A guidance group wants to try its landing software on a real vehicle before any flight hardware exists. It needs a compressed-air hover test vehicle of a robotic lunar lander, flown indoors in a net cage, with no fuel on board.

The vehicle copies the body of the planned spacecraft: two stacked octagonal modules that can be parted for access. It carries the group's own flight computer, inertial unit and radio. People work beside it between flights. Any stop or loss of power must therefore end the thrust and leave no pressure at the thrusters, and the pressure of the stored air must be readable without power. A safety rope hangs from the roof of the cage and must be free to follow the vehicle.

| Item | Target or limit |
|---|---|
| Quantity | one vehicle a year |
| Body, fixed by the spacecraft | octagon, 1,150 mm across flats |
| Room, legs at any position | 2.5 m circle, 1.2 m high |
| Mass without air | 75 kg at most |
| Air supply on site | 310 bar |
| Lift | at least 1.1 times the filled weight |
| Hover on one fill | at least 5 s |
| Turning torque | at least 7 N m about the level axes, 20 N m about the vertical |
| Landing on the net | level, at 2 m/s, with 2 kN on each foot |
| Thrust gone after a stop | within 60 ms |
| Safety rope's catch after a 1 m fall | 5.2 kN, up to 50 degrees from upright |
| On-board supply | 24 V |
| Build cost, without the guidance units | 90,000 euros |

## Design

**What the brief asks of the air**

The 5 s of hover set the air store, and the filled store is nearly half of the take-off mass. I plan on 56 litres at 310 bar, about 18 kg of air. My budget for the dry vehicle is 59 kg, but the sum of the pieces is estimated at 68 kg. I therefore size the lift for 86 kg filled, or 86 x 9.81 = 844 N.

One 56-litre cylinder of 250 mm diameter would be about 1.48 m long, longer than the body is wide. Two bought 28-litre carbon-wound cylinders lie side by side instead, with their axes 390 mm apart. That leaves 140 mm between them on the centre line for the thruster's pilot valve and its mounting posts.

**One lift thruster, on the axis**

Four corner thrusters would leave the middle free. But each would give about 258 N, and one that opened late at 0.5 m radius would turn the vehicle with 129 N m, far more than small jets can hold. One central nozzle avoids this.

Its throat is 16 mm, 201 mm2. With 3.6 MPa behind the seat and a thrust factor of 1.42, it gives 3.6 x 201 x 1.42 = 1,030 N. The 33 mm exit brings the gas down to about room pressure. Lift is set by pulsing.

A coil cannot open this valve directly: 4.1 MPa on the 24 mm nose is 1.85 kN. So a small solenoid valve vents the back of an acetal piston, and the line's gas lifts it 9 mm. When power fails, gas through a 2.4 mm bleed hole and a 150 N spring shut it.

**Six jets in two clusters**

Two clusters stand opposite each other at 655 mm radius, each with one jet pointing down and two level, splayed 45 degrees. A downward jet has a 2.4 mm throat and gives 24 N. A level jet has a 3.2 mm throat, for 24 x (3.2 / 2.4)² = 43 N. I allow a fifth of that for the loss in its valve's 4 mm seat and the line, which leaves 34 N.

- A downward jet gives 24 x 0.655 = 15.7 N m.
- A pair of level jets gives 2 x 34 x 0.655 x sin 45 = 31 N m about the vertical.
- About the line through the clusters, level jets push below the centre of mass. With an estimated lever of 0.24 m, they give 2 x 34 x sin 45 x 0.24 = 11.5 N m.

Four clusters would even this out, but they need more valves and lines. Two reach the target as long as the thrust passes within 4 mm of the centre of mass, and the cost aim decides for them.

**Legs that cannot twist their feet**

With feet at 1,020 mm radius, four legs put the tipping line 721 mm from the axis. Three would need a radius of 1,442 mm for that, which breaks the 2.5 m circle.

Each leg has a sprung main strut, 32 degrees from upright, and two lower struts fixed in the foot block, which swing as one wishbone. The pad hangs on a ball under the point where the three struts' lines meet, so a tilted landing hardly bends them.

The 50 mm stroke lifts the foot 82 mm. The 2 kN on a foot becomes 2 x 1.65 = 3.3 kN in the main strut, or 29 MPa in its 20 x 2 mm aluminium tube. The spring is a ribbed polyurethane sleeve, which needs no gas seal.

**A cross for thrust, rope and landing**

Hanging the rope on the crown would pull 5.2 kN through thin panels. Instead, four 10 mm aluminium arms run from the hub to the blocks behind the legs. They meet between a 5 mm plate below and an 8 mm plate above. The thruster pushes on this cross, the rope pulls on it, and the deck hangs under it.

I estimate 7.5 kN in each chord at the hub. Two 6 mm dowels carry it: 7,500 / (2 x 28.3) = 133 MPa, with no reliance on friction, about a third of a stainless pin's shear strength. On the 5 mm plate they bear with 7,500 / (2 x 6 x 5) = 125 MPa, and 6061-T6 yields at 276. The arms and plates are reamed together, because two separately drilled patterns would not share the load on 0.02 mm of play.

**Air from 310 bar to 41**

Both cylinders feed a milled manifold with a dial gauge that no valve can cut off. A small priming valve fills the line gently, so the lift piston stays on its seat. Then the main isolation valve opens. A regulator follows, joined by two unions that let it be drawn off straight.

If the regulator sticks open, two 23 mm burst discs open at 65 bar; the low side is rated for at least 100. The dump valve is open without power, so every stop also empties the line.

**Panels and pieces for a build of one**

Carbon skins on honeycomb would be lighter but need lay-up tools and curing for a single vehicle. The cost aim rules them out. Panels are 0.3 mm 7075 skins on rigid foam, 11 mm thick, all laser-cut. In the side panels, ninety-six potted inserts keep screws from crushing the foam.

- Rings, strips, bent corner pieces and the guard bow are 5052 sheet, laser-cut, with straight bends where they need any.
- Blocks, clevises and the manifold are milled from 6061; the foot blocks are 7075.
- Rods, collars, inserts and nozzles are turned, and tubes are sawn.
- The pads are spun, which suits their dished shape.

Cylinders, regulator, valves, gauges, rod ends, swivels and hoist ring are bought to rating.

**Wiring that fails shut**

A 24 V, 4 Ah battery feeds the vehicle; at 5.8 A it lasts 41 minutes. Two distribution boxes under the deck serve valves and sensors through separate M8 leads. The arming relay's coil runs through the arming switch, the radio's stop contact and a watchdog. Any break drops every valve, and the relay stays out until it is reset by hand. The radio's stop lead bypasses the flight computer. Clamps at the coils' switches shorten their release.

**Building and opening it**

The lower shell is bonded first. Deck, cross, cylinders and feed train are built on the bench and lowered in as one unit. Hangers, legs, outer jet lines, clusters and electronics follow. The upper module goes on last, with sixteen M5 screws and two dowels; with the safety rope unhooked, the screws out and the switch panel's leads unplugged, it lifts off and opens the whole deck.

**Check against the brief**

- Quantity: met; no piece needs a mould or casting pattern.
- Body: met, 1,150 mm across flats; strips and leg mounts stand outside it.
- Room: met, 2.27 m across the pads at full stroke and 1.03 m high.
- Mass: to be weighed; the estimate is 68 kg, over my own 59 kg budget.
- Air supply: met; the cylinders are rated 310 bar, with nothing above it.
- Lift: met by calculation, 1,030 / 844 = 1.22.
- Hover: to be tested; I estimate 6 to 7 s.
- Torque: met by calculation, with 15.7 N m from a downward jet and 31 about the vertical. About the line through the clusters, a full vehicle is the hardest case. The centre of mass then lies an estimated 3.3 mm off the thrust line, which at full thrust can take 1,030 x 0.0033 = 3.4 N m of the 11.5 and leave 8.1. Another 1.1 mm would use up that margin, so the filled vehicle's centre of mass must be measured, and trimmed with ballast if need be, before it flies. With 2.4 mm throats the level jets would give 8 N m there and leave 4.6, under the target of 7; the larger throats cost a little more air.
- Landing: to be tested; I expect 40 mm of the stroke to be used. A landing on one foot first is not covered; its load on a single leg and arm has to be worked out before free flight. At full stroke on a flat floor, the fill handle clears by 28 mm; a bulging net could reach it, and turn it or break a valve that holds 310 bar. A guard bow of 4 mm sheet therefore hangs under the base, 8 mm below the handle and still 16 mm clear of the floor, for 0.2 kg. I allow 500 N on it, which bends its 100 mm wide middle with 500 x 104 / 4 = 13,000 N mm, or 49 MPa against about 193 at yield; the landing test must show how hard the net presses.
- Stop: to be tested on the bench; I estimate under 50 ms for the lift thruster, the slowest, and about a second for the dump valve to empty the line.
- Rope: the bought links meet it, but the hoist ring's 5.4 kN is only 4% above the catch. The ring turns and leans with the rope, which at 50 degrees passes the crown 288 x tan 50 = 343 mm from the axis, inside its opening of 400 mm radius. The cross is to be proof-loaded.
- Supply: met, 24 V.
- Cost: not costed. Sheet and foam panels, two jet clusters and bought valves serve it, but whether it stays within 90,000 euros is open until every piece and the assembly hours are priced, which must come before release.

The reamed cross is a matched set: if one arm is damaged, all four and both plates must be replaced together.

design.py (build123d, millimetres) builds the pieces and their assembly, and ends with product, the parts list, where each made piece names the folder of its shop programs. Its other words: bodies: what moves as one, the first standing still; joins: how the copies of a body hold; joints: a tree, each at 0 in the pose drawn; stops: copies that meet at the end of a range; loops: pins that close a linkage; springs: their two ends; cables: drawn only; order: each copy with the way it comes from, and how far; show: about six seconds of the product at work; yearly: how many are made in a year; spec: the ratings, loads, sizes and flows of such a product; drives: what moves each axis; balances: it walks, flies, swims or balances; tolerances: datums, sizes and fits that matter, by piece. Part 1 of 5:

FILE: design.py
"""Cold-gas of a lunar lander: two octagonal modules on four tripod legs, one lift thruster, six attitude jets."""

import math
from collections import namedtuple

from build123d import *


# ---------------------------------------------------------------- shell
APOTHEM, CROWN_APOTHEM = 575, 440
BASE_Z, SEAM_Z, CROWN_Z = 280, 660, 1025
PANEL, SKIN = 11, 0.3
CORE = PANEL - 2 * SKIN
FILM = 0.1  # the adhesive film under each skin
FOAM_T = CORE - 2 * FILM
PANEL_GAP = 0.3  # at each side of a corner
RING_T, RIM_H, RIM_GAP = 0.6, 17, 29  # the rings' sheet, their rims, and where a rim stops short of a corner
RIM_PLAY, RIM_FLARE = 0.15, 1.5  # the glue line between a rim and the lower panels, and the degrees by which the rim opens to lead them in
BASE_HOLE, CROWN_HOLE = 920, 800
SEAM_APOTHEM, SEAM_CHORD = 545, 560  # opening of both seam rings
WINDOW_W, WINDOW_H, WINDOW_R, WINDOW_Z = 356, 268, 55, 466
SKYLIGHT_FROM, SKYLIGHT_TO, SKYLIGHT_W, SKYLIGHT_R = 56, 330, 334, 45  # upper window, along the slope
UPPER_FROM, UPPER_TO = 4.5, 386
STRIP_T, STRIP_W = 0.6, 13
TAB_W, TAB_H = 36, 13  # the tabs across the seam, to each side of it
CAP_T, CAP_W, CAP_H, CAP_CUFF = 1.5, 27, 42, 24
FOOT_CAP_CUFF, VENT_D, VENT_AT = 13, 9, 12
BROW_W, BROW_H, TIP_W, TIP_H = 43, 35, 22, 105  # the crown's wide and long caps
DOUBLER_T, DOUBLER_W, DOUBLER_FROM, DOUBLER_TO = 1.5, 26, 70, 160
GUSSET_W, GUSSET_L, GUSSET_HEAD, GUSSET_GAP = 36, 110, 26, 20  # inside the crown's long caps
SCREW_Y, SIDE_SCREW_AT, CLIP_SCREWS = 198, 113, ((343, 4), (361, 3))
CLIP_W, CLIP_LEG, CLIP_FOOT = 24, 42, 16
BLOCK_H, BASE_BLOCK_H, BLOCK_WING, BLOCK_WALL, SHELF_T, SHELF_R, SHELF_HALF = 68, 49, 46, 5, 8, 562, 34
BLOCK_SCREWS = ((42, 3), (60, 4))  # from the block's shelf face, thread
SEAM_BOLT_R, SEAM_BOLT_Y, SEAM_PIN_R = 575, 22, 591
NUT_PLATE_T, PANEL_INSERT_D = 8, 10
TARGET, TARGET_T = 40, 0.5

# ---------------------------------------------------------------- legs
PIVOT_R, PIVOT_Z, STRUT_LEAN, STROKE = 648, 615, 32, 50
CLEVIS_H, CLEVIS_T, CLEVIS_W, CLEVIS_EAR, CLEVIS_NOSE = 68, 4, 28, 6, 11
CLEVIS_SCREW_W, CLEVIS_SCREW_Z = 21, (600, 646)
RodEnd = namedtuple("RodEnd", "bore ball width head head_w length")
MAIN_END, LOWER_END = RodEnd(8, 15.9, 12, 24, 9, 42), RodEnd(6, 12.7, 14, 20, 6.8, 36)  # ISO 12240-4 series K; the small one with shoulders on its ball
SPRING_AT, SPRING_L, SPRING_D, SPRING_BORE, SPRING_RIBS = 24, 172, 42, 17, 7  # from the pivot along the strut
GROOVE_D, PRELOAD = 4, 0.75  # the spring is longer than its place by the preload at each end
FLUTES, FLUTE_D, FLUTE_DEPTH = 8, 3, 0.8  # the spring's lengthwise grooves
SPRING_CAP_D, SPRING_CAP_T = 40, 4
ROD_D, ROD_HEAD_D = 12, 16
COLLAR_PILOT, COLLAR_D, COLLAR_FLANGE, COLLAR_NECK, COLLAR_L, COLLAR_SOCKET = 10, 36, 3, 24, 22, 14
PISTON_D, PISTON_L, PISTON_LAND, PISTON_BORE_L = 15.7, 85, 43, 70
MAIN_TUBE_D, MAIN_TUBE_WALL = 20, 2
NODE_AT, KNUCKLE_AT = 702, 667  # along the main strut: where the lines of all three struts meet, over the pad's ball, and where it is pinned to the foot
SOCKET_D, SOCKET_L, SOCKET_DEPTH = 26, 25, 20
TONGUE_D, TONGUE_T, TONGUE_L, TONGUE_NOSE, TONGUE_ROOT = 16, 11.8, 14, 8, 1
BOND, SOCKET_PLAY = 0.1, 0.25  # the glue line round a spigot or insert, and the play of a tube in its socket
PAD_D, PAD_H, PAD_T, PAD_FLAT, PAD_SPIGOT, PAD_SCREW_R = 165, 19, 2.5, 50, 8, 18
SWIVEL_BALL, SWIVEL_Z, SWIVEL_BASE, SWIVEL_BASE_T, SWIVEL_THREAD, SWIVEL_STUD, PAD_TILT = 16, 12.5, 48, 6, 10, 13, 9
FOOT_LOW, FOOT_TOP, FOOT_NOSE, FOOT_FACE, FOOT_HALF, FOOT_CROTCH = 22, 42, 9, 42, 9, 28  # the last four from the struts' meeting point
FORK_GAP, FORK_W, FORK_L, FORK_FLOOR, FORK_TOP, FOOT_SPARE = 12, 24, 18, 37, 58, 2.5  # the spare is what an arm has left for its slanted seat
BUMPER_FROM, BUMPER_TO, BUMPER_W, BUMPER_TOP, BUMPER_WALL = 30, 72, 44, 38, 5  # the cup on the left pad
ANCHOR_BALL = (650, 70, 252)
ANCHOR_T, ANCHOR_EAR, ANCHOR_NOSE, ANCHOR_BACK = 8, 6, 10, 558
ANCHOR_WINDOW_AT, ANCHOR_WINDOW = 614, (32, 104)
TUBE_D, TUBE_WALL, SPIGOT_L = 16, 1, 20
SLEEVE_L, SLEEVE_D, SLEEVE_RIBS, SLEEVE_STUD = 120, 30, 5, 12
FLANGE_D, FLANGE_T, FERRULE_D, FERRULE_L = 26, 3, 19, 20

# ---------------------------------------------------------------- deck and its truss; u runs along the cylinders, v across them
BAY_TURN = -22.5
DECK_Z, DECK_R = 638, 478
INSERT_D, ARM_INSERT_D, LUG_INSERT_D, STEM_INSERT_D, FLOAT_INSERT_D = 14, 30, 60, 40, 20
FLOAT_HOLE, FLOAT_WASHER, FLOAT_WASHER_T = 7.5, 15, 2  # the manifold's screws take up 1.25 mm each way in the feed train's length
LUG_R, LUG_FOOT, LUG_W, LUG_T, LUG_H = 454, 205, 18, 12, 22
EYE_T, EYE_NOSE, EYE_REACH, EYE_BODY = 6, 8, 16, 4
TIE_AT = (572, 46)
ARM_T, ARM_H, ARM_FROM, ARM_KNEE, ARM_WAIST, ARM_TIP, ARM_TIP_H, ARM_BOLT_R = 10, 70, 12, 190, 40, 580, 14, 571
ARM_SCREWS, ARM_NODES, ARM_WEB, ARM_WINDOW_R = (190, 290), (100, 145, 190, 240, 290, 335, 380, 425), 9, 4
HUB_T, HUB_SCREWS, HUB_R, HUB_HALF, HUB_WEB, HUB_SEAT = 5, (30, 65, 100), 110, 10, 50, 44
DOWEL_D, DOWEL_L, DOWEL_PRESS, DOWEL_PLAY, ARM_PORTHOLE = 6, 16, 0.01, 0.02, 26  # ISO 2338 m6, tight in the arms and a push fit in the plates
GROMMETS, GROMMET_HOLE, GROMMET_BORE = ((215, 30), (-150, -32)), 30, 24

# ---------------------------------------------------------------- air
TANK_D, TANK_V, TANK_Z, TANK_FROM, TANK_TO, DOME, TANK_WALL = 250, 195, 505, -345, 447, 75, 11
NECK_D, NECK_U, NECK_THREAD = 50, -372, 22.2  # 7/8-14 UNF
BAND_U, LINER_T, LINER_W, PAD_LINER_W, LINER_SQUEEZE = 226, 1, 92, 60, 0.2
SADDLE_W, SADDLE_IN, SADDLE_OUT, SADDLE_FOOT, SADDLE_WALL, SADDLE_R = 72, 58, 133, -11, 2.5, 5.5
SADDLE_ROOF, SADDLE_BOSS, SADDLE_EAR, SADDLE_EAR_W, SADDLE_EAR_T, HEEL_H, HEEL_L = 3.5, 16, 154, 24, 10, 3, 4
SADDLE_HOLE, SADDLE_ROWS, SADDLE_PITCH, SADDLE_SCREWS = 24, (21, 53, 85), 35, (65, 126)
BAND_T, BAND_W, BAND_BEND, BAND_END, BAND_SCREW = 1, 14, 2, 8, 139
SHOE_H, SHOE_W, STACK_D, STACK_BORE, STACK_L = 12, 12, 18, 6.2, 12.3  # the disc springs are 13.8 long when free
Fitting = namedtuple("Fitting", "thread pitch stud hexagon length tube depth bore")
LARGE, SMALL = Fitting(27, 2, 16, 32, 34, 20, 22, 16), Fitting(12, 1.5, 12, 17, 24, 10, 14, 7)  # flat-faced ports to ISO 9974; tubes 20 S and 10 L to ISO 8434-1
ADAPTER = Fitting(NECK_THREAD, 1.814, 25, 36, 34, LARGE.tube, LARGE.depth, 15)  # at a cylinder's neck
OUTLET = Fitting(33, 2, 18, 41, 34, 28, 22, 23)  # 28 L, behind the regulator and at the burst discs
UNION_L, UNION_HEX, UNION_CONE, UNION_NUT, UNION_GRIP = 56, 12, 28, 22, 14  # a stud coupling and a swivel adapter, from port to port
PIPE_WALL, PIPE_V, FEED_Z, PIPE_TURN_U = 2.5, 58, 390, -429
TRAIN_Z = 348  # the regulator's axis
LINE_WALL, LINE_BEND, LINE_Z, LINE_DROP_R = 1.5, 25, 252, 105
SMALL_NIPPLE = 12
REGULATOR_L, REGULATOR_W = 70, 64
PROBE, PROBE_U = (16, 8, 6), 20
MANIFOLD_L, MANIFOLD_BODY, MANIFOLD_RIM, MANIFOLD_TOP, MANIFOLD_R = 54, 100, 23, 421, 7.5  # the rim: from a large port's axis to the outside
PLUG_THREAD, PLUG_STUD, PLUG_TAPPED, PORT_WALL = 22, 14, 16.5, 5  # the wall: between the gallery plug's thread and the nearer pipe's
DROP_V, DROP_D, MANIFOLD_POST, GAUGE_WAY = 30, 8, (7, 31), 4
PLUG_HEAD, LINE_GAUGE_D, STORE_GAUGE_D = 5, 63, 50
FILL_AT, FILL_VALVE_Z, FILL_STEM, FILL_TOP, FILL_SEAT = (-389, -291), 186, 16, 313, 8
FILL_PORT_AT, FILL_PORT_END, VENT_ORIFICE = 26, 38, 1
BOW_T, BOW_W, BOW_Z, BOW_OUT, BOW_TIP, BOW_SCREW = 4, 30, 98, 56, 26, 36  # the guard bow under the fill handle; the last three from the valve's axis
BOW_FLOOR = ((50, 12), (BOW_W / 2, 46))  # corners of its wide middle, which covers the shut handle
HOUSING_AF, HOUSING_FLAT, HOUSING_Z, HOUSING_H, HOUSING_BORE, TAP_OFF_Z, BOLT_CIRCLE = 76, 42, 293, 113, 36, 318, 56
HOUSING_D, HOUSING_SHOULDER = 70, 371  # it is round above its ports
DISC_CAP_L, DISC_OUTLET = 44, 18
NOZZLE_Z, NOZZLE_D, THROAT, EXIT, NOZZLE_ANGLE, NOZZLE_BORE, NOZZLE_FLANGE, NOZZLE_SPIGOT, SEAT_D = 250, 44, 16, 33, 15, 20, 10, 17, 26
HEAD_T, HEAD_SPIGOT, SPRING_POCKET, HEAD_POCKET = 12, 12, 23, 10
LIFT, NOSE_D, LIFT_PISTON_L, POCKET_DEPTH, BLEED_D = 9, 24, 30, 18, 2.4
BUFFER_D, BUFFER_L, SPIGOT_PLAY, PISTON_PLAY = 30, 6, 0.15, 0.25
CORD, GROOVE_W, GROOVE_BOTTOM, PISTON_RING, PISTON_GROOVE_BOTTOM = 3, 4, 31, 30, 30.7  # O-rings 31 x 3; the piston's, 30 x 3, is squeezed by 12% and greased
POST_D, POST_STUD = 12, 10
BLOCK_R, LINE_BLOCK_L, LINE_BLOCK_SIDES, LINE_BLOCK_Z, LINE_BLOCK_H, BRANCH_Y, BRANCH_Z = 225, 90, (-12, 42), 216, 49, 24, 228
HANGER_W, HANGER_Y, HANGER_BLOCK_SCREWS, HANGER_BASE_SCREWS = 12, 15, (248, 290), (480, 540)
RISER_Y = -1  # the round head of the riser's plug stands 1.5 from the hanger, at whatever angle it stops
CLUSTER_R, CLUSTER_FACE, CLUSTER_BACK, CLUSTER_HALF, CLUSTER_Z, CLUSTER_SCREW = 655, 30, 28, 32, 222, (-12, 20)
CLUSTER_UNDER, CLUSTER_BOSS = 239, 26  # the block's underside, and the boss on it for the downward jet
Valve = namedtuple("Valve", "length width below above bore seat poppet stroke top")
JET = Valve(56, 38, 20, 30, 6, 4, 10, 2, 88)
Cartridge = namedtuple("Cartridge", "thread pitch stud nose length window_at window seat poppet stroke hexagon coil top chamber")  # chamber: how deep its cavity keeps the tap drill's size
ISOLATOR = Cartridge(27, 2, 16, 21, 56, MANIFOLD_TOP - FEED_Z, 14, 13.5, 16, 5, 32, 46, 76, 44)
PRIMER = Cartridge(14, 1.5, 12, 9, 36, MANIFOLD_BODY / 2 - DROP_V, 3, 0.4, 5, 1, 19, 30, 70, 26)
SEAL_LEAD, SEAL_LEAD_ANGLE = 1, 30  # the cone that leads a cartridge's nose seal into its bore
JET_PILOT, COIL, COIL_TUBE, COIL_NUT = 30, 34, 14, 5
JET_CAP, JET_BOSS, JET_PLUG, JET_PLUG_STUD, JET_PLUG_HEAD = 8, 2, 10, 7, (15, 3)  # the valve's end cap, and the plugged port on each side
JET_NOZZLE_D, JET_NOZZLE_L, JET_THROAT, JET_EXIT = 15, 34, 2.4, 5
LEVEL_THROAT, LEVEL_EXIT = 3.2, 6.5  # of the four level jets
VENT_STROKE = 2

# ---------------------------------------------------------------- electrics
CONSOLE_T, CONSOLE_FROM, CONSOLE_TO, CONSOLE_HALF = 1.5, 30, 149, 222
LAMP_HOLE, LAMP_ROW, LAMP_X, LAMP_PITCH, POWER_LAMP = 22.5, 110, -19, 49, (-130, 124)
SWITCH_AT, MASTER_AT, SOCKETS_AT = (-130, 88), (-46, 134), ((-74, 125), (-74, 88))
BOX_L, BOX_H, BOX_DEPTH, BOX_WALL, BOX_FLOOR, BOX_R = 200, 140, 48, 6, 2, 11
BOX_U, BOX_V, SPACER_H, COVER_T = 400, 12, 20, 1.5
BOX_FEET = ((-70, 20), (18, 9), (18, 40))  # along the box, and behind its cover
BOX_SOCKETS, BOX_SOCKET_Z = (-42, -14, 14, 42), 34  # valves, battery, computer, control strip
STOP_SOCKET_AT, STOP_SOCKET_BACK = (0, 15), 9  # for the radio's stop lead, behind that row
BOARD_L, BOARD_W, BOARD_T, BOARD_POSTS, BOARD_HOLE, BOARD_LIFT, BOARD_PLUGS_X = 168, 110, 1.6, (158, 100), 3.2, 8, -58
Unit = namedtuple("Unit", "at length width height plugs")
BATTERY, COMPUTER = Unit((140, 315), 130, 104, 55, 2), Unit((-305, -140), 120, 130, 85, 5)  # they put the centre of mass over the nozzle in mid-flight
IMU, RADIO = Unit((-66, 66), 89, 89, 85, 1), Unit((-320, 200), 80, 60, 30, 2)
UNIT_FLANGE, UNIT_FLANGE_T, IMU_EAR = 16, 4, 40
Splitter = namedtuple("Splitter", "at turn length ways")
VALVE_SPLITTER, SENSOR_SPLITTER = Splitter((105, 30), 0, 140, 10), Splitter((-80, -32), 180, 80, 4)  # under the deck
SPLITTER_W, SPLITTER_H, SPLITTER_PITCH, SPLITTER_ROWS = 32, 16, 20, 16
M8_SOCKET_L, M8_PLUG_D, M8_PLUG_L, CORDSET = 10, 11, 30, 3.5  # M8 connectors to IEC 61076-2-104, and the cable that they are moulded on
TETHER_PLATE_T = 8
HOIST_THREAD, HOIST_STUD, HOIST_BUSH, HOIST_D, HOIST_FLANGE, HOIST_BODY, HOIST_PLAY = 10, 22, 16, 25, 2, 16, 0.2  # a swivel hoist ring M10
HOIST_PIN, BAIL_H, BAIL_WIRE, BAIL_EYE = 7, 68, 8.5, 15
HOIST_NUT, HOIST_WASHER = (16, 8.4), (20, 10.5, 2)  # ISO 4032 and ISO 7089
STROP_L, STROP_W, STROP_D = 120, 12, 10  # length and width inside the loop, and its thickness over the cover
CATCH, ROPE_SLANT = 5200, 50  # the safety rope's pull in newtons, and its greatest angle from upright
CARABINER_H, CARABINER_W, CARABINER_WIRE = 98, 62, 10

# ---------------------------------------------------------------- sizes that follow
PITCH = {3: 0.5, 4: 0.7, 5: 0.8, 6: 1, 8: 1.25, 10: 1.5, 12: 1.75}
CLEAR = {3: 3.4, 4: 4.5, 5: 5.5, 6: 6.6, 8: 8.4, 10: 10.5}
sin, cos, tan = (lambda a, f=f: f(math.radians(a)) for f in (math.sin, math.cos, math.tan))
HALF = 22.5
LEAN = math.degrees(math.atan2(APOTHEM - CROWN_APOTHEM, CROWN_Z - SEAM_Z))
EDGE_LEAN = math.degrees(math.atan(tan(LEAN) / cos(HALF)))
EDGE_L = (CROWN_Z - SEAM_Z) / cos(EDGE_LEAN)
SKEW = math.degrees(math.atan(sin(LEAN) * tan(HALF)))  # of an upper panel's side
UPPER_HALF = math.degrees(math.asin(cos(LEAN) * sin(HALF)))
CORNER_R, FACE_HALF = APOTHEM / cos(HALF), APOTHEM * tan(HALF)
INNER_R = (APOTHEM - PANEL - BOND) / cos(HALF)
DECK_TOP, RING_TOP = DECK_Z + PANEL, BASE_Z + RING_T + CORE + SKIN
ARM_TOP = DECK_TOP + ARM_H
SHELF_Z = SEAM_Z - RING_T - SHELF_T
COLLAR_AT = SPRING_AT + SPRING_L
TUBE_AT = COLLAR_AT + COLLAR_L - COLLAR_SOCKET
SEAT_AT = KNUCKLE_AT - TONGUE_L
SLEEVE_AT = FOOT_FACE + FLANGE_T
MAIN_TUBE_L = SEAT_AT - SOCKET_L + SOCKET_DEPTH - TUBE_AT
CRADLE_R = TANK_D / 2 + 2 * LINER_T - LINER_SQUEEZE
HOUSING_TOP = HOUSING_Z + HOUSING_H
SEAT_Z = HOUSING_Z + NOZZLE_SPIGOT
LIFT_PISTON_TOP = HOUSING_TOP - HEAD_SPIGOT - LIFT
LIFT_SPRING_L = POCKET_DEPTH + LIFT + HEAD_POCKET
REGULATOR_U = HOUSING_AF / 2 + UNION_L + REGULATOR_L / 2
MANIFOLD_U = REGULATOR_U + REGULATOR_L / 2 + UNION_L
GALLERY_AT = MANIFOLD_U + MANIFOLD_RIM
X, Y, Z = Vector(1, 0, 0), Vector(0, 1, 0), Vector(0, 0, 1)
UP = (Align.CENTER, Align.CENTER, Align.MIN)
DOWN = (Align.CENTER, Align.CENTER, Align.MAX)


# ================================================================ features that many pieces share
Drilling = namedtuple("Drilling", "at along d depth pitch through", defaults=(0, True))


def hole(at, along, d, depth, through=True):
    return Drilling(Vector(at), Vector(along), d, depth, 0, through)


def tapped(at, along, d, depth, through=False, pitch=None):
    return Drilling(Vector(at), Vector(along), d, depth, pitch or PITCH[d], through)


def port(at, along, fitting):
    return tapped(at, along, fitting.thread, fitting.stud + 1.5 * fitting.pitch, pitch=fitting.pitch)


def drill(holes):
    """Cuts the holes; a blind thread has three pitches of core hole under it, and each blind hole ends in the drill's point."""
    tools = []
    for h in holes:
        core, deep = h.d - h.pitch, h.depth + 3 * h.pitch
        side = [(h.d / 2, -2), (h.d / 2, h.depth)]
        if h.through:
            side = [(h.d / 2, -2), (h.d / 2, h.depth + 1), (0, h.depth + 1)]
        else:
            side += [(core / 2, h.depth), (core / 2, deep)] * bool(h.pitch) + [(0, deep + core / 2 / tan(59))]
        section = Face(Wire.make_polygon([(0, 0, -2), *((r, 0, z) for r, z in side)]))
        tools.append(Plane(h.at, z_dir=h.along).location * Solid.revolve(section, 360, Axis.Z))
    add(tools, mode=Mode.SUBTRACT)


def outline(points, plane=Plane.XY, radii=None):
    """A closed sketch through the points; radii: {number of a point: its corner radius}."""
    area = sum(a[0] * b[1] - a[1] * b[0] for a, b in zip(points, [*points[1:], points[0]]))
    with BuildSketch() as sketch:
        Polygon(*(points if area > 0 else points[::-1]), align=None)
        for k, radius in (radii or {}).items():
            fillet(sketch.vertices().sort_by_distance((*points[k], 0))[0], radius)
    return plane.location * sketch.sketch


def both_sides(points):
    """The points and their mirror images across x."""
    return [*points, *((x, -y) for x, y in reversed(points) if y)]


def turned(steps, start=0, edge=0.5):
    """The half section of a stepped round piece: (diameter, length) from z = start upward, with chamfered edges."""
    points, z, diameters = [(0, start)], start, [d for d, _ in steps]
    for k, (d, length) in enumerate(steps):
        before, after = max(diameters[:k], default=0), max(diameters[k + 1:], default=0)
        points += [(d / 2 - edge, z), (d / 2, z + edge)] if before < d - 4 * edge else [(d / 2, z)]
        z += length
        points += [(d / 2, z - edge), (d / 2 - edge, z)] if after < d - 4 * edge else [(d / 2, z)]
    return outline([*points, (0, z)], Plane.XZ)


def stud(d, length, pitch=None):
    """Steps of an outside thread with its relief at the shoulder."""
    pitch = pitch or PITCH[d]
    relief = 2 if pitch <= 1 else 2.5 if pitch <= 1.25 else 3.15
    return [(d, length - relief), (round(d - 1.4 * pitch, 1), relief)]


def hexagon(across, z0, z1):
    extrude(outline([(across / 2 / cos(30) * cos(60 * k), across / 2 / cos(30) * sin(60 * k)) for k in range(6)], Plane.XY.offset(z0)), z1 - z0)


def round_bar(d, z0, z1, plane=Plane.XY, mode=Mode.ADD):
    with Locations(plane.offset(z0)):
        Cylinder(d / 2, z1 - z0, align=UP, mode=mode)


def bore(d, z0, z1, plane=Plane.XY):
    round_bar(d, z0, z1, plane, Mode.SUBTRACT)


def octagon(apothem, turn=HALF):
    return [(apothem / cos(HALF) * cos(turn + 45 * k), apothem / cos(HALF) * sin(turn + 45 * k)) for k in range(8)]


def ring_of(radius, count, turn=0):
    return [(radius * cos(turn + 360 / count * k), radius * sin(turn + 360 / count * k)) for k in range(count)]


def bent_leg(x, t, radius, angle, leg):
    """Section of a flange that bends up from a sheet on z = 0 whose flat ends at x."""
    at = lambda r, a: Vector(x + r * sin(a), t + radius - r * cos(a))
    way = Vector(cos(angle), sin(angle)) * leg
    with BuildSketch(Plane.XZ) as sketch:
        with BuildLine():
            for r in (radius, radius + t):
                ThreePointArc(at(r, 0), at(r, angle / 2), at(r, angle))
            Line(at(radius, 0), at(radius + t, 0))
            Polyline(at(radius, angle), at(radius, angle) + way, at(radius + t, angle) + way, at(radius + t, angle))
        make_face()
    return sketch.sketch


def vee(wing, half, t, holes=()):
    """A sheet bent round a corner that runs along z; wing: its outline as (distance from the corner, z)."""
    flat = t * tan(half)
    side = Plane((0, 0, 0), x_dir=(-sin(half), cos(half), 0), z_dir=(cos(half), sin(half), 0))
    middle = Vector(-t / cos(half), 0, 0)
    knee = Plane(middle, x_dir=(cos(half), -sin(half), 0), z_dir=(-sin(half), -cos(half), 0))
    low, high = wing[0][1], wing[-1][1]
    with BuildPart() as part:
        extrude(outline([(flat, low), *wing, (flat, high)], side), t)
        mirror(about=Plane.XZ)
        revolve(outline([(t, low), (2 * t, low), (2 * t, high), (t, high)], knee), Axis(middle, Z), 2 * half)
        if holes:
            drill(holes)
    return part.part


def tube(d, wall, length):
    with BuildPart() as part:
        round_bar(d, 0, length)
        bore(d - 2 * wall, 0, length)
    return part.part


def bent_tube(d, wall, corners, radius):
    with BuildPart() as part:
        with BuildLine() as way:
            FilletPolyline(*corners, radius=radius)
        with BuildSketch(Plane(corners[0], z_dir=Vector(corners[1]) - Vector(corners[0]))):
            Circle(d / 2)
            Circle(d / 2 - wall, mode=Mode.SUBTRACT)
        sweep(path=way.line)
    return part.part


def frame(origin, z, x=None):
    return Plane(origin, x_dir=x, z_dir=z).location if x is not None else Plane(origin, z_dir=z).location


def point(place, *at):
    return (place * Pos(*at)).position


def heading(place, way):
    return point(place, *way) - place.position


# ================================================================ frames
FACES = [Rot(0, 0, 45 * k) for k in range(8)]
CORNERS = [Rot(0, 0, HALF + 45 * k) for k in range(8)]
LEGS, ANCHORS, CLUSTERS = CORNERS[1::2], CORNERS[0::2], CORNERS[0::4]
FRONT = FACES[6]
BAY = Rot(0, 0, BAY_TURN)
FEED = BAY * Rot(0, 0, 180)  # x runs from the thruster toward the cylinders' necks
WALL = frame((APOTHEM, 0, 0), X, Y)
SLOPE = frame((APOTHEM, 0, SEAM_Z), (cos(LEAN), 0, sin(LEAN)), Y)
EDGE = Pos(CORNER_R, 0, SEAM_Z) * Rot(0, -EDGE_LEAN, 0)
DOUBLER = EDGE * Pos(-(PANEL + DOUBLER_T) / cos(UPPER_HALF), 0, 0)
STRUT = Pos(PIVOT_R, 0, PIVOT_Z) * Rot(0, -STRUT_LEAN, 0)
FLIP = Rot(180, 0, 0)
SIDES = (1, -1)


# ================================================================ shell
def lower_panel(thickness, potted=False):
    """One layer of a lower panel; y is the height above the soles. The leg clevis is screwed on at its +x side."""
    half = (APOTHEM - PANEL) * tan(HALF) - PANEL_GAP
    low, high = BASE_Z + 2 * RING_T, SEAM_Z - 2 * RING_T
    with BuildPart() as part:
        with BuildSketch():
            add(outline([(-half, low), (half, low), (half, high), (-half, high)]))
            with Locations((0, WINDOW_Z)):
                RectangleRounded(WINDOW_W, WINDOW_H, WINDOW_R, mode=Mode.SUBTRACT)
        extrude(amount=thickness)
        drill(panel_holes(LOWER_PANEL_SCREWS + CLEVIS_SCREWS, thickness, potted))
    return part.part


LOWER_PANEL_SCREWS = [(s * SCREW_Y, SEAM_Z - RING_T - down, d) for s in SIDES for down, d in BLOCK_SCREWS]
LOWER_PANEL_SCREWS += [(s * SCREW_Y, BASE_Z + RING_T + BLOCK_SCREWS[0][0], BLOCK_SCREWS[0][1]) for s in SIDES]
UPPER_PANEL_SCREWS = [(s * SCREW_Y, SIDE_SCREW_AT, 4) for s in SIDES] + [(0, at, d) for at, d in CLIP_SCREWS]
CLEVIS_SCREWS = [(FACE_HALF - CLEVIS_SCREW_W, z, 4) for z in CLEVIS_SCREW_Z]


def panel_holes(screws, thickness, potted):
    """The skins clear the screws; the core takes an insert at each, so that no screw clamps on foam."""
    return [hole((x, y, thickness), -Z, PANEL_INSERT_D + 2 * BOND if potted else CLEAR[d], thickness) for x, y, d in screws]


def make_lower_skin():
    return lower_panel(SKIN)


def make_lower_core():
    return lower_panel(FOAM_T, True)


def trapezoid(half, low, high, radius=0):
    """Between two heights of the slope, with sides parallel to an upper panel's; half: at the lower one."""
    top = half - (high - low) * tan(SKEW)
    return outline([(-half, low), (half, low), (top, high), (-top, high)], radii=dict.fromkeys(range(4), radius) if radius else None)


def upper_panel(thickness, potted=False):
    half = FACE_HALF - UPPER_FROM * tan(SKEW) - PANEL * tan(UPPER_HALF) / cos(SKEW) - PANEL_GAP
    with BuildPart() as part:
        extrude(trapezoid(half, UPPER_FROM, UPPER_TO), thickness)
        extrude(trapezoid(SKYLIGHT_W / 2, SKYLIGHT_FROM, SKYLIGHT_TO, SKYLIGHT_R), thickness, mode=Mode.SUBTRACT)
        drill(panel_holes(UPPER_PANEL_SCREWS, thickness, potted))
    return part.part


def make_upper_skin():
    return upper_panel(SKIN)


def make_upper_core():
    return upper_panel(FOAM_T, True)


def rimmed_ring(apothem, angle, rim, gaps=(RIM_GAP, RIM_GAP)):
    """An octagonal sheet with eight rims, whose inner faces meet z = 0 at the apothem; gaps: at the anchors' and at the legs' corners."""
    flat = apothem + (2 * RING_T * cos(angle) - RING_T) / sin(angle)
    half = apothem * tan(HALF)
    extrude(outline(octagon(flat), radii=dict.fromkeys(range(8), 4)), RING_T)
    for k, face in enumerate(FACES):
        ahead, behind = gaps if k % 2 == 0 else gaps[::-1]
        extrude(face * Pos(0, half - ahead, 0) * bent_leg(flat, RING_T, RING_T, angle, rim), 2 * half - ahead - behind, dir=heading(face, -Y))


def seam_opening():
    with BuildSketch() as sketch:
        add(outline(octagon(SEAM_APOTHEM)))
        add(outline(octagon(SEAM_CHORD, 0)), mode=Mode.INTERSECT)
    return sketch.sketch


SHELF_HOLES = [(SEAM_BOLT_R, SEAM_BOLT_Y), (SEAM_BOLT_R, -SEAM_BOLT_Y), (SEAM_PIN_R, 0)]
# The four diagonals: the deck corner that each starts from, and the side toward which it runs
DIAGONALS = [(LEGS[0], 1), (LEGS[1], -1), (LEGS[2], 1), (LEGS[3], -1)]
LUG_FEET = [point(leg, LUG_R + LUG_T + EYE_T, side * LUG_FOOT, 0) for leg, side in DIAGONALS]
FILL_HOLE = point(BAY, *FILL_AT, 0)
HANGER_FRAMES = [cluster * Pos(0, -side * HANGER_Y, 0) for cluster, side in zip(CLUSTERS, SIDES)]
HANGER_FEET = [point(hanger, r, 0, 0) for hanger in HANGER_FRAMES for r in HANGER_BASE_SCREWS]
BOW_FEET = [FILL_HOLE + Y * side * BOW_SCREW for side in SIDES]


def shelf_holes(corners, thickness):
    return [hole(point(c, x, y, thickness), -Z, CLEAR[5], thickness) for c in corners for x, y in SHELF_HOLES]


def base_holes(thickness, lug=CLEAR[5], stem=FILL_STEM + 0.5, hanger=CLEAR[5]):
    return [hole(p + Z * thickness, -Z, d, thickness) for points, d in ((LUG_FEET, lug), ([FILL_HOLE], stem), (HANGER_FEET + BOW_FEET, hanger)) for p in points]


def make_base_ring():
    with BuildPart() as part:
        rimmed_ring(APOTHEM + RIM_PLAY, 90 - RIM_FLARE, RIM_H - 2 * RING_T)
        bore(BASE_HOLE, 0, RING_T)
        drill(shelf_holes(ANCHORS, RING_T) + base_holes(RING_T))
    return part.part


def base_layer(thickness, *holes):
    """Clear of the corner blocks; its edge is bonded to the panels, which takes the diagonals' load."""
    with BuildPart() as part:
        extrude(outline(octagon(APOTHEM - PANEL - BOND)), thickness)
        for corner in CORNERS:
            with Locations(corner * Pos(SHELF_R - 1, 0, 0)):
                Box(60, 2 * BLOCK_WING, thickness, align=(Align.MIN, Align.CENTER, Align.MIN), mode=Mode.SUBTRACT)
        bore(BASE_HOLE, 0, thickness)
        drill(base_holes(thickness, *holes))
    return part.part


def make_base_core():
    return base_layer(FOAM_T, *(d + 2 * BOND for d in (LUG_INSERT_D, STEM_INSERT_D, INSERT_D)))


def make_base_skin():
    return base_layer(SKIN)


RING_LEGS = [FLIP * leg * FLIP for leg in LEGS]  # the lower seam ring lies upside down


def make_lower_seam_ring():
    with BuildPart() as part:
        rimmed_ring(APOTHEM + RIM_PLAY, 90 - RIM_FLARE, RIM_H - 2 * RING_T)
        extrude(seam_opening(), RING_T, mode=Mode.SUBTRACT)
        drill(shelf_holes(CORNERS, RING_T) + [hole(point(leg, ARM_BOLT_R, 0, RING_T), -Z, CLEAR[5], RING_T) for leg in RING_LEGS])
    return part.part


def arm_notch():
    """Room for a deck arm's tip, in a corner's frame."""
    return outline(both_sides([(ARM_TIP + 2, ARM_T / 2 + 1.5), (SEAM_APOTHEM, ARM_T / 2 + 1.5)]), radii={0: 1, 3: 1})


def make_upper_seam_ring():  # its rims lie inside the panels
    with BuildPart() as part:
        rimmed_ring(APOTHEM - (PANEL + RING_T) / cos(LEAN), 90 + LEAN, RIM_H - 2 * RING_T, (RIM_GAP + 5, RIM_GAP + 5))
        extrude(seam_opening(), RING_T, mode=Mode.SUBTRACT)
        for leg in LEGS:
            extrude(leg * arm_notch(), RING_T, mode=Mode.SUBTRACT)
        drill(shelf_holes(CORNERS, RING_T))
    return part.part


def make_crown_ring():
    with BuildPart() as part:
        rimmed_ring(CROWN_APOTHEM, 90 - LEAN, RIM_H - 2 * RING_T, (BROW_W + 1, TIP_W + 1))  # it lies upside down, which swaps the corners
        bore(CROWN_HOLE, 0, RING_T)
    return part.part


def crown_layer(thickness):
    with BuildPart() as part:
        extrude(outline(octagon(CROWN_APOTHEM - PANEL + 1)), thickness)
        bore(CROWN_HOLE, 0, thickness)
    return part.part


def make_crown_core():
    return crown_layer(FOAM_T)


def make_crown_skin():
    return crown_layer(SKIN)


def make_rim_strip():
    with BuildPart() as part:
        extrude(trapezoid(FACE_HALF - RIM_GAP, 3, RIM_H - 2), STRIP_T)
    return part.part


TAB_HALF = (LEAN - RIM_FLARE) / 2


def make_seam_tab():
    return vee([(TAB_H, -TAB_W / 2), (TAB_H, TAB_W / 2)], TAB_HALF, STRIP_T)


def make_lower_corner_strip():
    return vee([(STRIP_W, BASE_Z + CAP_H), (STRIP_W, SEAM_Z - CAP_H)], HALF, STRIP_T)


def make_leg_corner_strip():
    return vee([(STRIP_W, BASE_Z + CAP_H), (STRIP_W, SEAM_Z - CLEVIS_H)], HALF, STRIP_T)


def make_long_edge_strip():
    return vee([(STRIP_W, CAP_H), (STRIP_W, EDGE_L - BROW_H)], UPPER_HALF, STRIP_T)


def make_short_edge_strip():
    return vee([(STRIP_W, CAP_H), (STRIP_W, EDGE_L - TIP_H)], UPPER_HALF, STRIP_T)


def make_corner_cap():
    return vee([(CAP_W, 0), (CAP_W, CAP_CUFF), (STRIP_W, CAP_H)], HALF, CAP_T)


VENT_HOLE = hole((CAP_T + 1, 0, VENT_AT), -X, VENT_D, 6)  # the corner's adhesive is injected here


def make_seam_cap():
    rise = CAP_W * tan(SKEW)
    return vee([(STRIP_W / 2, 1), (CAP_W, rise), (CAP_W, FOOT_CAP_CUFF + rise), (STRIP_W, CAP_H)], UPPER_HALF, CAP_T, [VENT_HOLE])


def make_brow_cap():
    top = EDGE_L + (BROW_W - 1) * tan(SKEW)
    return vee([(STRIP_W, EDGE_L - BROW_H), (BROW_W - 1, top - 8), (BROW_W, top), (2, EDGE_L)], UPPER_HALF, CAP_T)


def make_tip_cap():
    return vee([(STRIP_W, EDGE_L - TIP_H), (TIP_W, EDGE_L - TIP_H + 12), (TIP_W, EDGE_L + (TIP_W - 2) * tan(SKEW)), (2, EDGE_L)], UPPER_HALF, CAP_T)


def doubler_holes():
    local = [DOUBLER.inverse() * Rot(0, 0, s * HALF) * SLOPE * Pos(-s * SCREW_Y, SIDE_SCREW_AT, -PANEL) for s in SIDES]
    return [hole(p.position, heading(p, -Z), CLEAR[4], DOUBLER_T) for p in local]


def make_corner_doubler():
    return vee([(DOUBLER_W, DOUBLER_FROM), (DOUBLER_W, DOUBLER_TO)], UPPER_HALF, DOUBLER_T, doubler_holes())


def make_crown_gusset():
    top = EDGE_L - GUSSET_GAP
    return vee([(STRIP_W, top - GUSSET_L), (STRIP_W + 5, top - GUSSET_HEAD - 10), (GUSSET_W, top - GUSSET_HEAD), (GUSSET_W, top)], UPPER_HALF, DOUBLER_T)


CLIP_BEND_AT = (CROWN_Z - RING_T - CORE - SKIN - SEAM_Z + PANEL * sin(LEAN)) / cos(LEAN) - 2 * DOUBLER_T * tan((90 - LEAN) / 2)
CLIP_HOLES = [hole((at - CLIP_BEND_AT, 0, 0), Z, CLEAR[d], DOUBLER_T) for at, d in CLIP_SCREWS]


def make_crown_clip():  # ties an upper panel to the crown
    with BuildPart() as part:
        Box(CLIP_LEG, CLIP_W, DOUBLER_T, align=(Align.MAX, Align.CENTER, Align.MIN))
        extrude(bent_leg(0, DOUBLER_T, DOUBLER_T, 90 - LEAN, CLIP_FOOT), CLIP_W / 2, both=True)
        drill(CLIP_HOLES)
    return part.part


def on_wall(side, across, out, z):
    """A point in a corner's frame on the face to that side: across from the corner, out from the panel's outer face."""
    return point(Rot(0, 0, side * HALF), APOTHEM + out, side * (across - FACE_HALF), z)


def wall_normal(side):
    return Vector(cos(HALF), side * sin(HALF), 0)


def block_holes(leg, height=BLOCK_H):
    screws = [(FACE_HALF - SCREW_Y, z, d) for z, d in BLOCK_SCREWS if z < height] + [(CLEVIS_SCREW_W, SEAM_Z - RING_T - z, 4) for z in CLEVIS_SCREW_Z] * leg
    holes = [tapped(on_wall(s, across, -PANEL - BOND, z), -wall_normal(s), d, BLOCK_WALL, True) for s in SIDES for across, z, d in screws]
    holes += [hole((x, y, 0), Z, CLEAR[5], SHELF_T) for x, y in SHELF_HOLES]
    return holes + [tapped((ARM_BOLT_R, 0, 0), Z, 5, SHELF_T, True)] * leg


def corner_block(leg, height=BLOCK_H):
    """Backs two lower panels at a corner; its shelf lies on a ring. x is the distance from the vehicle's axis."""
    wing = BLOCK_WING + PANEL * tan(HALF)
    outer, inner = (tuple(on_wall(1, wing, -PANEL - BOND - deep, 0))[:2] for deep in (0, BLOCK_WALL))
    with BuildPart() as part:
        extrude(outline(both_sides([(INNER_R, 0), outer, inner, (SHELF_R, SHELF_HALF)]), radii={0: 2}), SHELF_T)
        extrude(outline(both_sides([(INNER_R, 0), outer, inner, (INNER_R - BLOCK_WALL / cos(HALF), 0)]), radii={0: 2, 3: 12}), height)
        drill(block_holes(leg, height))
    return part.part


def make_corner_block():
    return corner_block(False)


def make_base_block():
    return corner_block(False, BASE_BLOCK_H)


def make_leg_block():
    return corner_block(True)


NUT_PLATE_HOLES = [tapped((x, y, NUT_PLATE_T), -Z, 5, NUT_PLATE_T, True) for x, y in SHELF_HOLES[:2]] + [hole((*SHELF_HOLES[2], NUT_PLATE_T), -Z, 5.1, NUT_PLATE_T)]


def make_nut_plate():
    with BuildPart() as part:
        shape = both_sides([(SEAM_PIN_R + 8, 7), (SEAM_BOLT_R + 8, SEAM_BOLT_Y + 9), (SEAM_BOLT_R - 9, SEAM_BOLT_Y + 9)])
        extrude(outline(shape, radii=dict.fromkeys(range(6), 4)), NUT_PLATE_T)
        extrude(arm_notch(), NUT_PLATE_T, mode=Mode.SUBTRACT)
        drill(NUT_PLATE_HOLES)
    return part.part


def make_target():
    with BuildPart() as part:
        Box(TARGET, TARGET, TARGET_T, align=UP)
    return part.part


# ================================================================ legs
CLEVIS_HALF = MAIN_END.width / 2 + 0.05
CLEVIS_ROOT = CORNER_R + CLEVIS_T + 4
CLEVIS_HOLES = [hole(on_wall(s, CLEVIS_SCREW_W, CLEVIS_T, z), -wall_normal(s), CLEAR[4], CLEVIS_T) for s in SIDES for z in CLEVIS_SCREW_Z]
CLEVIS_HOLES += [hole((PIVOT_R, CLEVIS_HALF + CLEVIS_EAR, PIVOT_Z), -Y, 8.1, 2 * (CLEVIS_HALF + CLEVIS_EAR))]

def make_leg_clevis():
    low, far, ear = SEAM_Z - CLEVIS_H, PIVOT_R + CLEVIS_NOSE, CLEVIS_HALF + CLEVIS_EAR
    back, front = (tuple(on_wall(1, CLEVIS_W, out, 0))[:2] for out in (0, CLEVIS_T))
    root = (CORNER_R + CLEVIS_T / cos(HALF) - ear * tan(HALF), ear)
    plan = both_sides([(CORNER_R, 0), back, front, root, (far, ear), (far, CLEVIS_HALF), (CLEVIS_ROOT - 3, CLEVIS_HALF)])
    side = [(APOTHEM, low), (CLEVIS_ROOT, low), (far, PIVOT_Z - CLEVIS_NOSE), (far, PIVOT_Z + CLEVIS_NOSE), (CLEVIS_ROOT, PIVOT_Z + 24), (CLEVIS_ROOT, SEAM_Z), (APOTHEM, SEAM_Z)]
    with BuildPart() as part:
        extrude(outline(plan, Plane.XY.offset(low), dict.fromkeys((0, 3, 6, 7, 10), 5.5)), CLEVIS_H)
        extrude(outline(side, Plane.XZ, {2: 10, 3: 10, 4: 8}), 2 * CLEVIS_W, both=True, mode=Mode.INTERSECT)
        drill(CLEVIS_HOLES)
    return part.part


ACROSS = Plane.XZ  # its normal is -y


def rod_end(size):
    with BuildPart() as part:
        round_bar(size.head, -size.head_w / 2, size.head_w / 2, ACROSS)
        round_bar(size.bore, -size.length, -size.head / 2 + 2)
        Sphere(size.ball / 2 + 0.03, rotation=(90, 0, 0), mode=Mode.SUBTRACT)
    return part.part


def rod_end_ball(size):
    with BuildPart() as part:
        Sphere(size.ball / 2, rotation=(90, 0, 0))
        round_bar(size.head, -size.width / 2, size.width / 2, ACROSS, Mode.INTERSECT)
        round_bar(size.bore + 2, -size.width / 2, size.width / 2, ACROSS)
        bore(size.bore, -size.width, size.width, ACROSS)
    return part.part


def make_spring_cap():
    with BuildPart() as part:
        revolve(turned([(SPRING_CAP_D, SPRING_CAP_T)]))
        bore(CLEAR[8], 0, SPRING_CAP_T)
    return part.part


ROD_HEAD_L = SPRING_L - COLLAR_PILOT - STROKE
ROD_L = TUBE_AT + PISTON_BORE_L - SPRING_AT
ROD_STUD = PISTON_L - PISTON_BORE_L - 1
ROD_HOLE = tapped((0, 0, ROD_L), -Z, 8, 21)


def make_strut_rod():  # its shoulder ends the stroke
    with BuildPart() as part:
        revolve(turned([*stud(8, ROD_STUD), (ROD_D - 0.1, ROD_L - ROD_HEAD_L), (ROD_HEAD_D, ROD_HEAD_L)], -ROD_STUD))
        drill([ROD_HOLE])
    return part.part


def ribbed_sleeve(d, inside, length, ribs):
    with BuildPart() as part:
        revolve(turned([(d, length)], edge=1.5))
        bore(inside, 0, length)
        with Locations([(0, 0, length * k / ribs) for k in range(1, ribs)]):
            Torus(d / 2 + 0.3, GROOVE_D / 2, mode=Mode.SUBTRACT)
    return part.part


FLUTE_POINTS = ring_of((SPRING_D + FLUTE_D) / 2 - FLUTE_DEPTH, FLUTES, 180 / FLUTES)


def make_strut_spring():  # polyurethane, 80 Shore A: a landing on the net at 2 m/s takes 40 mm of the stroke and 2 kN a foot
    with BuildPart() as part:
        add(ribbed_sleeve(SPRING_D, SPRING_BORE, SPRING_L + 2 * PRELOAD, SPRING_RIBS))
        with Locations(FLUTE_POINTS):
            Cylinder(FLUTE_D / 2, SPRING_L + 2 * PRELOAD, align=UP, mode=Mode.SUBTRACT)
    return part.part


def make_guard_sleeve():  # closed-cell foam; it keeps the net off the bonded fitting
    return ribbed_sleeve(SLEEVE_D, TUBE_D + SOCKET_PLAY, SLEEVE_L, SLEEVE_RIBS)


def make_guide_collar():
    with BuildPart() as part:
        revolve(turned([(COLLAR_NECK, COLLAR_L - COLLAR_FLANGE), (COLLAR_D, COLLAR_FLANGE), (SPRING_BORE - 0.4, COLLAR_PILOT)], -COLLAR_L))
        bore(ROD_D, -COLLAR_L, COLLAR_PILOT)
        bore(MAIN_TUBE_D + SOCKET_PLAY, -COLLAR_L, COLLAR_SOCKET - COLLAR_L)
    return part.part


def make_strut_piston():  # the second bush; under the collar it ends the extension
    with BuildPart() as part:
        revolve(turned([(PISTON_D, PISTON_LAND), (PISTON_D - 0.7, PISTON_L - PISTON_LAND)], PISTON_BORE_L - PISTON_L, 0.3))
        bore(ROD_D + 0.2, 0, PISTON_BORE_L)
        bore(8, PISTON_BORE_L - PISTON_L, 0)
    return part.part


def make_main_tube():
    return tube(MAIN_TUBE_D, MAIN_TUBE_WALL, MAIN_TUBE_L)


TONGUE_HOLE = hole((TONGUE_T / 2, 0, -TONGUE_L), -X, 6.1, TONGUE_T)


def make_foot_socket():
    with BuildPart() as part:
        revolve(turned([(TONGUE_D, TONGUE_L + TONGUE_NOSE), (SOCKET_D, SOCKET_L)], -TONGUE_L - TONGUE_NOSE))
        bore(MAIN_TUBE_D + SOCKET_PLAY, SOCKET_L - SOCKET_DEPTH, SOCKET_L)
        with Locations([(s * (TONGUE_T + TONGUE_D) / 2, 0, -TONGUE_ROOT) for s in SIDES]):
            Box(TONGUE_D, TONGUE_D, TONGUE_L + TONGUE_NOSE, align=DOWN, mode=Mode.SUBTRACT)
        drill([TONGUE_HOLE])
    return part.part


NODE, KNUCKLE = point(STRUT, 0, 0, -NODE_AT), point(STRUT, 0, 0, -KNUCKLE_AT)
ANCHOR_POINTS = [point(Rot(0, 0, side * 45), ANCHOR_BALL[0], -side * ANCHOR_BALL[1], ANCHOR_BALL[2]) for side in SIDES]
BRACES = [frame(NODE, anchor - NODE, (anchor - NODE).cross(Z)) for anchor in ANCHOR_POINTS]  # z runs along a lower strut
LOWER_TUBE_L = round((ANCHOR_POINTS[0] - NODE).length - SLEEVE_AT - FERRULE_L - 17)
BRACE_HOLES = [tapped(point(brace, 0, 0, FOOT_FACE), heading(brace, -Z), 8, SLEEVE_STUD + 2) for brace in BRACES]
SWIVEL_HOLE = tapped((NODE.X, 0, FOOT_LOW), Z, SWIVEL_THREAD, FORK_FLOOR - FOOT_LOW, True)
FORK_HOLE = hole(KNUCKLE + Y * FORK_W / 2, -Y, 6.1, FORK_W)


def make_foot_block():
    along = Vector(ANCHOR_POINTS[0].X - NODE.X, ANCHOR_POINTS[0].Y).normalized()
    tip = [tuple(NODE + along * (FOOT_FACE + FOOT_SPARE) + along.cross(Z) * s * FOOT_HALF)[:2] for s in SIDES]
    plan = [(NODE.X - FOOT_CROTCH, 0), *both_sides([tip[1], tip[0], (NODE.X + FOOT_NOSE, FOOT_HALF - 1)])]
    with BuildPart() as part:
        extrude(outline(plan, Plane.XY.offset(FOOT_LOW), {0: 6, 3: 5, 4: 5}), FOOT_TOP - FOOT_LOW)
        with Locations((KNUCKLE.X, 0, FOOT_TOP)):
            Box(FORK_L, FORK_W, FORK_TOP - FOOT_TOP, align=UP)
        with Locations((KNUCKLE.X, 0, FORK_FLOOR)):
            Box(100, FORK_GAP, FORK_TOP, align=UP, mode=Mode.SUBTRACT)
        with Locations([brace * Pos(0, 0, FOOT_FACE) for brace in BRACES]):
            Box(40, 40, 10, align=UP, mode=Mode.SUBTRACT)
        drill([*BRACE_HOLES, SWIVEL_HOLE, FORK_HOLE])
    return part.part


PAD_SCREWS = ring_of(PAD_SCREW_R, 4, 45)
SWIVEL_BASE_HOLES = [tapped((x, y, PAD_T), Z, 3, SWIVEL_BASE_T, True) for x, y in PAD_SCREWS]


def make_swivel_socket():
    top, lip, spigot = PAD_T + SWIVEL_BASE_T, SWIVEL_Z + SWIVEL_BALL / 4, (PAD_SPIGOT - 0.2) / 2
    side = [(0, 0.5), (spigot, 0.5), (spigot, PAD_T), (SWIVEL_BASE / 2, PAD_T), (SWIVEL_BASE / 2, top), (SWIVEL_BALL / 2 + 5, top), (SWIVEL_BALL / 2 + 3, lip), (0, lip)]
    with BuildPart() as part:
        revolve(outline(side, Plane.XZ))
        with Locations((0, 0, SWIVEL_Z)):
            Sphere(SWIVEL_BALL / 2 + 0.03, mode=Mode.SUBTRACT)
        drill(SWIVEL_BASE_HOLES)
    return part.part


def make_swivel_stud():
    with BuildPart() as part:
        with Locations((0, 0, SWIVEL_Z)):
            Sphere(SWIVEL_BALL / 2)
        round_bar(SWIVEL_THREAD, SWIVEL_Z, FOOT_LOW + SWIVEL_STUD)
        round_bar(SWIVEL_THREAD + 5, FOOT_LOW - 2, FOOT_LOW)
        socket(FOOT_LOW + SWIVEL_STUD, FOOT_LOW + SWIVEL_STUD - 6, 5)
    return part.part


DISH_R = ((PAD_D - PAD_FLAT) ** 2 / 4 + (PAD_H - PAD_T) ** 2) / (2 * (PAD_H - PAD_T))  # of the underside
DISH_ANGLE = math.degrees(math.asin((PAD_D - PAD_FLAT) / 2 / DISH_R))
PAD_SINK = 6.9  # for ISO 10642 M3


def dish(radius, angle):
    return (PAD_FLAT / 2 + radius * sin(angle), DISH_R - radius * cos(angle))


def make_footpad():
    with BuildPart() as part:
        with BuildSketch(Plane.XZ):
            with BuildLine():
                for radius in (DISH_R, DISH_R - PAD_T):
                    ThreePointArc(dish(radius, 0), dish(radius, DISH_ANGLE / 2), dish(radius, DISH_ANGLE))
                Line(dish(DISH_R, DISH_ANGLE), dish(DISH_R - PAD_T, DISH_ANGLE))
                Polyline(dish(DISH_R, 0), (PAD_SPIGOT / 2, 0), (PAD_SPIGOT / 2, PAD_T), dish(DISH_R - PAD_T, 0))
            make_face()
        revolve()
        with Locations([Pos(x, y, 0) * FLIP for x, y in PAD_SCREWS]):
            CounterSinkHole(CLEAR[3] / 2, PAD_SINK / 2, PAD_T + 1, counter_sink_angle=90)
    return part.part


def make_foot_bumper():
    with BuildPart() as part:
        with BuildSketch(Plane.XZ):
            with BuildLine():
                ends = [dish(DISH_R - PAD_T, angle) for angle in (0, DISH_ANGLE / 2, DISH_ANGLE)]
                ThreePointArc(*ends)
                Polyline(ends[2], (ends[2][0], BUMPER_TOP), (ends[0][0], BUMPER_TOP), ends[0])
            make_face()
        revolve()
        for wall, floor, mode in ((0, 0, Mode.INTERSECT), (BUMPER_WALL, PAD_H, Mode.SUBTRACT)):
            with BuildSketch(Plane(((BUMPER_FROM + BUMPER_TO) / 2, 0, floor))):
                RectangleRounded(BUMPER_TO - BUMPER_FROM - 2 * wall, BUMPER_W - 2 * wall, 10 - wall)
            extrude(amount=BUMPER_TOP + 1, mode=mode)
    return part.part


SPIGOT_D = TUBE_D - 2 * TUBE_WALL - 2 * BOND


def make_sleeve_fitting():
    with BuildPart() as part:
        revolve(turned([*stud(8, SLEEVE_STUD), (FLANGE_D, FLANGE_T), (SPIGOT_D, SPIGOT_L)], -FLANGE_T - SLEEVE_STUD))
    return part.part


def make_sleeve_collar():
    with BuildPart() as part:
        revolve(turned([(FLANGE_D, FLANGE_T), (FERRULE_D + 1, 9)]))
        bore(TUBE_D + SOCKET_PLAY, 0, FLANGE_T + 9)
    return part.part


FERRULE_HOLE = tapped((0, 0, FERRULE_L), -Z, 6, 22)


def make_strut_ferrule():
    with BuildPart() as part:
        revolve(turned([(SPIGOT_D, SPIGOT_L), (FERRULE_D, FERRULE_L)], -SPIGOT_L))
        drill([FERRULE_HOLE])
    return part.part


def make_lower_tube():
    return tube(TUBE_D, TUBE_WALL, LOWER_TUBE_L)


ANCHOR_GAP = LOWER_END.width / 2 + 0.05
ANCHOR_OUT = ANCHOR_BALL[0] + ANCHOR_GAP + ANCHOR_EAR
ANCHOR_IN = ANCHOR_BALL[0] - ANCHOR_GAP - ANCHOR_EAR
ANCHOR_Z = BASE_Z - ANCHOR_T
CLUSTER_SCREWS = [(CLUSTER_R + CLUSTER_SCREW[0], s * CLUSTER_SCREW[1]) for s in SIDES]
ANCHOR_HOLES = [tapped((x, y, ANCHOR_Z), Z, 5, ANCHOR_T, True) for x, y in SHELF_HOLES + [(TIE_AT[0], s * TIE_AT[1]) for s in SIDES]]
ANCHOR_HOLES += [hole((x, y, ANCHOR_Z), Z, CLEAR[5], ANCHOR_T) for x, y in CLUSTER_SCREWS]
ANCHOR_HOLES += [hole((ANCHOR_OUT, s * ANCHOR_BALL[1], ANCHOR_BALL[2]), -X, 6.1, ANCHOR_OUT - ANCHOR_IN) for s in SIDES]


def make_strut_anchor():
    wide = ANCHOR_BALL[1] + ANCHOR_NOSE
    plan = both_sides([(ANCHOR_OUT, wide), (ANCHOR_IN - 12, wide), (ANCHOR_BACK + 8, TIE_AT[1] + 12), (ANCHOR_BACK, TIE_AT[1] + 4)])
    low = ANCHOR_BALL[2] - ANCHOR_NOSE
    with BuildPart() as part:
        with BuildSketch(Plane.XY.offset(ANCHOR_Z)):
            add(outline(plan))
            with Locations((ANCHOR_WINDOW_AT, 0)):
                RectangleRounded(*ANCHOR_WINDOW, 8, mode=Mode.SUBTRACT)
        extrude(amount=ANCHOR_T)
        for side in SIDES:
            y = side * ANCHOR_BALL[1]
            for x in (ANCHOR_IN, ANCHOR_OUT - ANCHOR_EAR):
                ear = [(y - ANCHOR_NOSE, ANCHOR_Z), (y - ANCHOR_NOSE, low), (y + ANCHOR_NOSE, low), (y + ANCHOR_NOSE, ANCHOR_Z)]
                extrude(outline(ear, Plane.YZ.offset(x), {1: 8, 2: 8}), ANCHOR_EAR)
        drill(ANCHOR_HOLES)
    return part.part


# ================================================================ deck and truss
BOLTS = ring_of(BOLT_CIRCLE / 2, 4, 45)
MANIFOLD_POSTS = [(-MANIFOLD_U - MANIFOLD_POST[0], s * MANIFOLD_POST[1]) for s in SIDES]
SADDLE_POINTS = [(u * BAND_U, v * TANK_V + s * x) for v in SIDES for u in SIDES for s in SIDES for x in SADDLE_SCREWS]
HUB_POINTS = [p for r in HUB_SCREWS for p in ring_of(r, 4)]
HUB_DOWELS = [(a + b) / 2 for a, b in zip(HUB_SCREWS, HUB_SCREWS[1:])]
ARM_POINTS = [p for r in (*ARM_SCREWS, LUG_R) for p in ring_of(r, 4)]
BOX_POINTS = [(BOX_U + u, BOX_V + v) for u, v in BOX_FEET]
THROUGH_POINTS = SADDLE_POINTS + BOLTS + HUB_POINTS + BOX_POINTS


def unit_screws(unit):
    """A bought unit has a flange on each long side: two screws in each if it is heavy."""
    along = [s * (unit.length / 2 - 12) for s in SIDES] if unit is BATTERY else [0]
    return [(x, s * (unit.width + UNIT_FLANGE) / 2) for s in SIDES for x in along]


def splitter_screws(splitter):
    return [(s * (splitter.length / 2 - 8), 0) for s in SIDES]


SPLITTERS = (VALVE_SPLITTER, SENSOR_SPLITTER)
UNIT_POINTS = [(unit.at[0] + x, unit.at[1] + y) for unit in (BATTERY, COMPUTER, RADIO) for x, y in unit_screws(unit)]
SPLITTER_POINTS = [(splitter.at[0] + x, splitter.at[1] + y) for splitter in SPLITTERS for x, y in splitter_screws(splitter)]
IMU_SEAT = Pos(*IMU.at, HUB_T) * Rot(0, 0, 135)
IMU_POINTS = [tuple(point(IMU_SEAT, x, y, 0))[:2] for x, y in unit_screws(IMU)]
TAPPED_POINTS = UNIT_POINTS + SPLITTER_POINTS + IMU_POINTS


def deck_layer(thickness, small, large, floating):
    with BuildPart() as part:
        with BuildSketch():
            add(outline(octagon(DECK_R * cos(HALF), 0), radii=dict.fromkeys(range(8), 30)))
            for points, d in ((THROUGH_POINTS + TAPPED_POINTS, small), (ARM_POINTS, large), (MANIFOLD_POSTS, floating), (GROMMETS, GROMMET_HOLE)):
                with Locations(*points):
                    Circle(d / 2, mode=Mode.SUBTRACT)
        extrude(amount=thickness)
    return part.part


def make_deck_skin():
    return deck_layer(SKIN, CLEAR[5], CLEAR[5], FLOAT_HOLE)


def make_deck_core():
    return deck_layer(FOAM_T, *(d + 2 * BOND for d in (INSERT_D, ARM_INSERT_D, FLOAT_INSERT_D)))


def potted_insert(d, inside):
    with BuildPart() as part:
        round_bar(d, 0, CORE)
        bore(inside, 0, CORE)
    return part.part


def make_through_insert():
    return potted_insert(INSERT_D, CLEAR[5])


def make_tapped_insert():
    return potted_insert(INSERT_D, 5)


def make_stem_insert():
    return potted_insert(STEM_INSERT_D, FILL_STEM + 0.5)


LUG_INSERT_HOLES = [hole((x, y, CORE), -Z, 13, CORE) for x, y in ring_of(LUG_INSERT_D / 3, 6)]  # to lighten it


def make_lug_insert():
    with BuildPart() as part:
        add(potted_insert(LUG_INSERT_D, CLEAR[5]))
        drill(LUG_INSERT_HOLES)
    return part.part
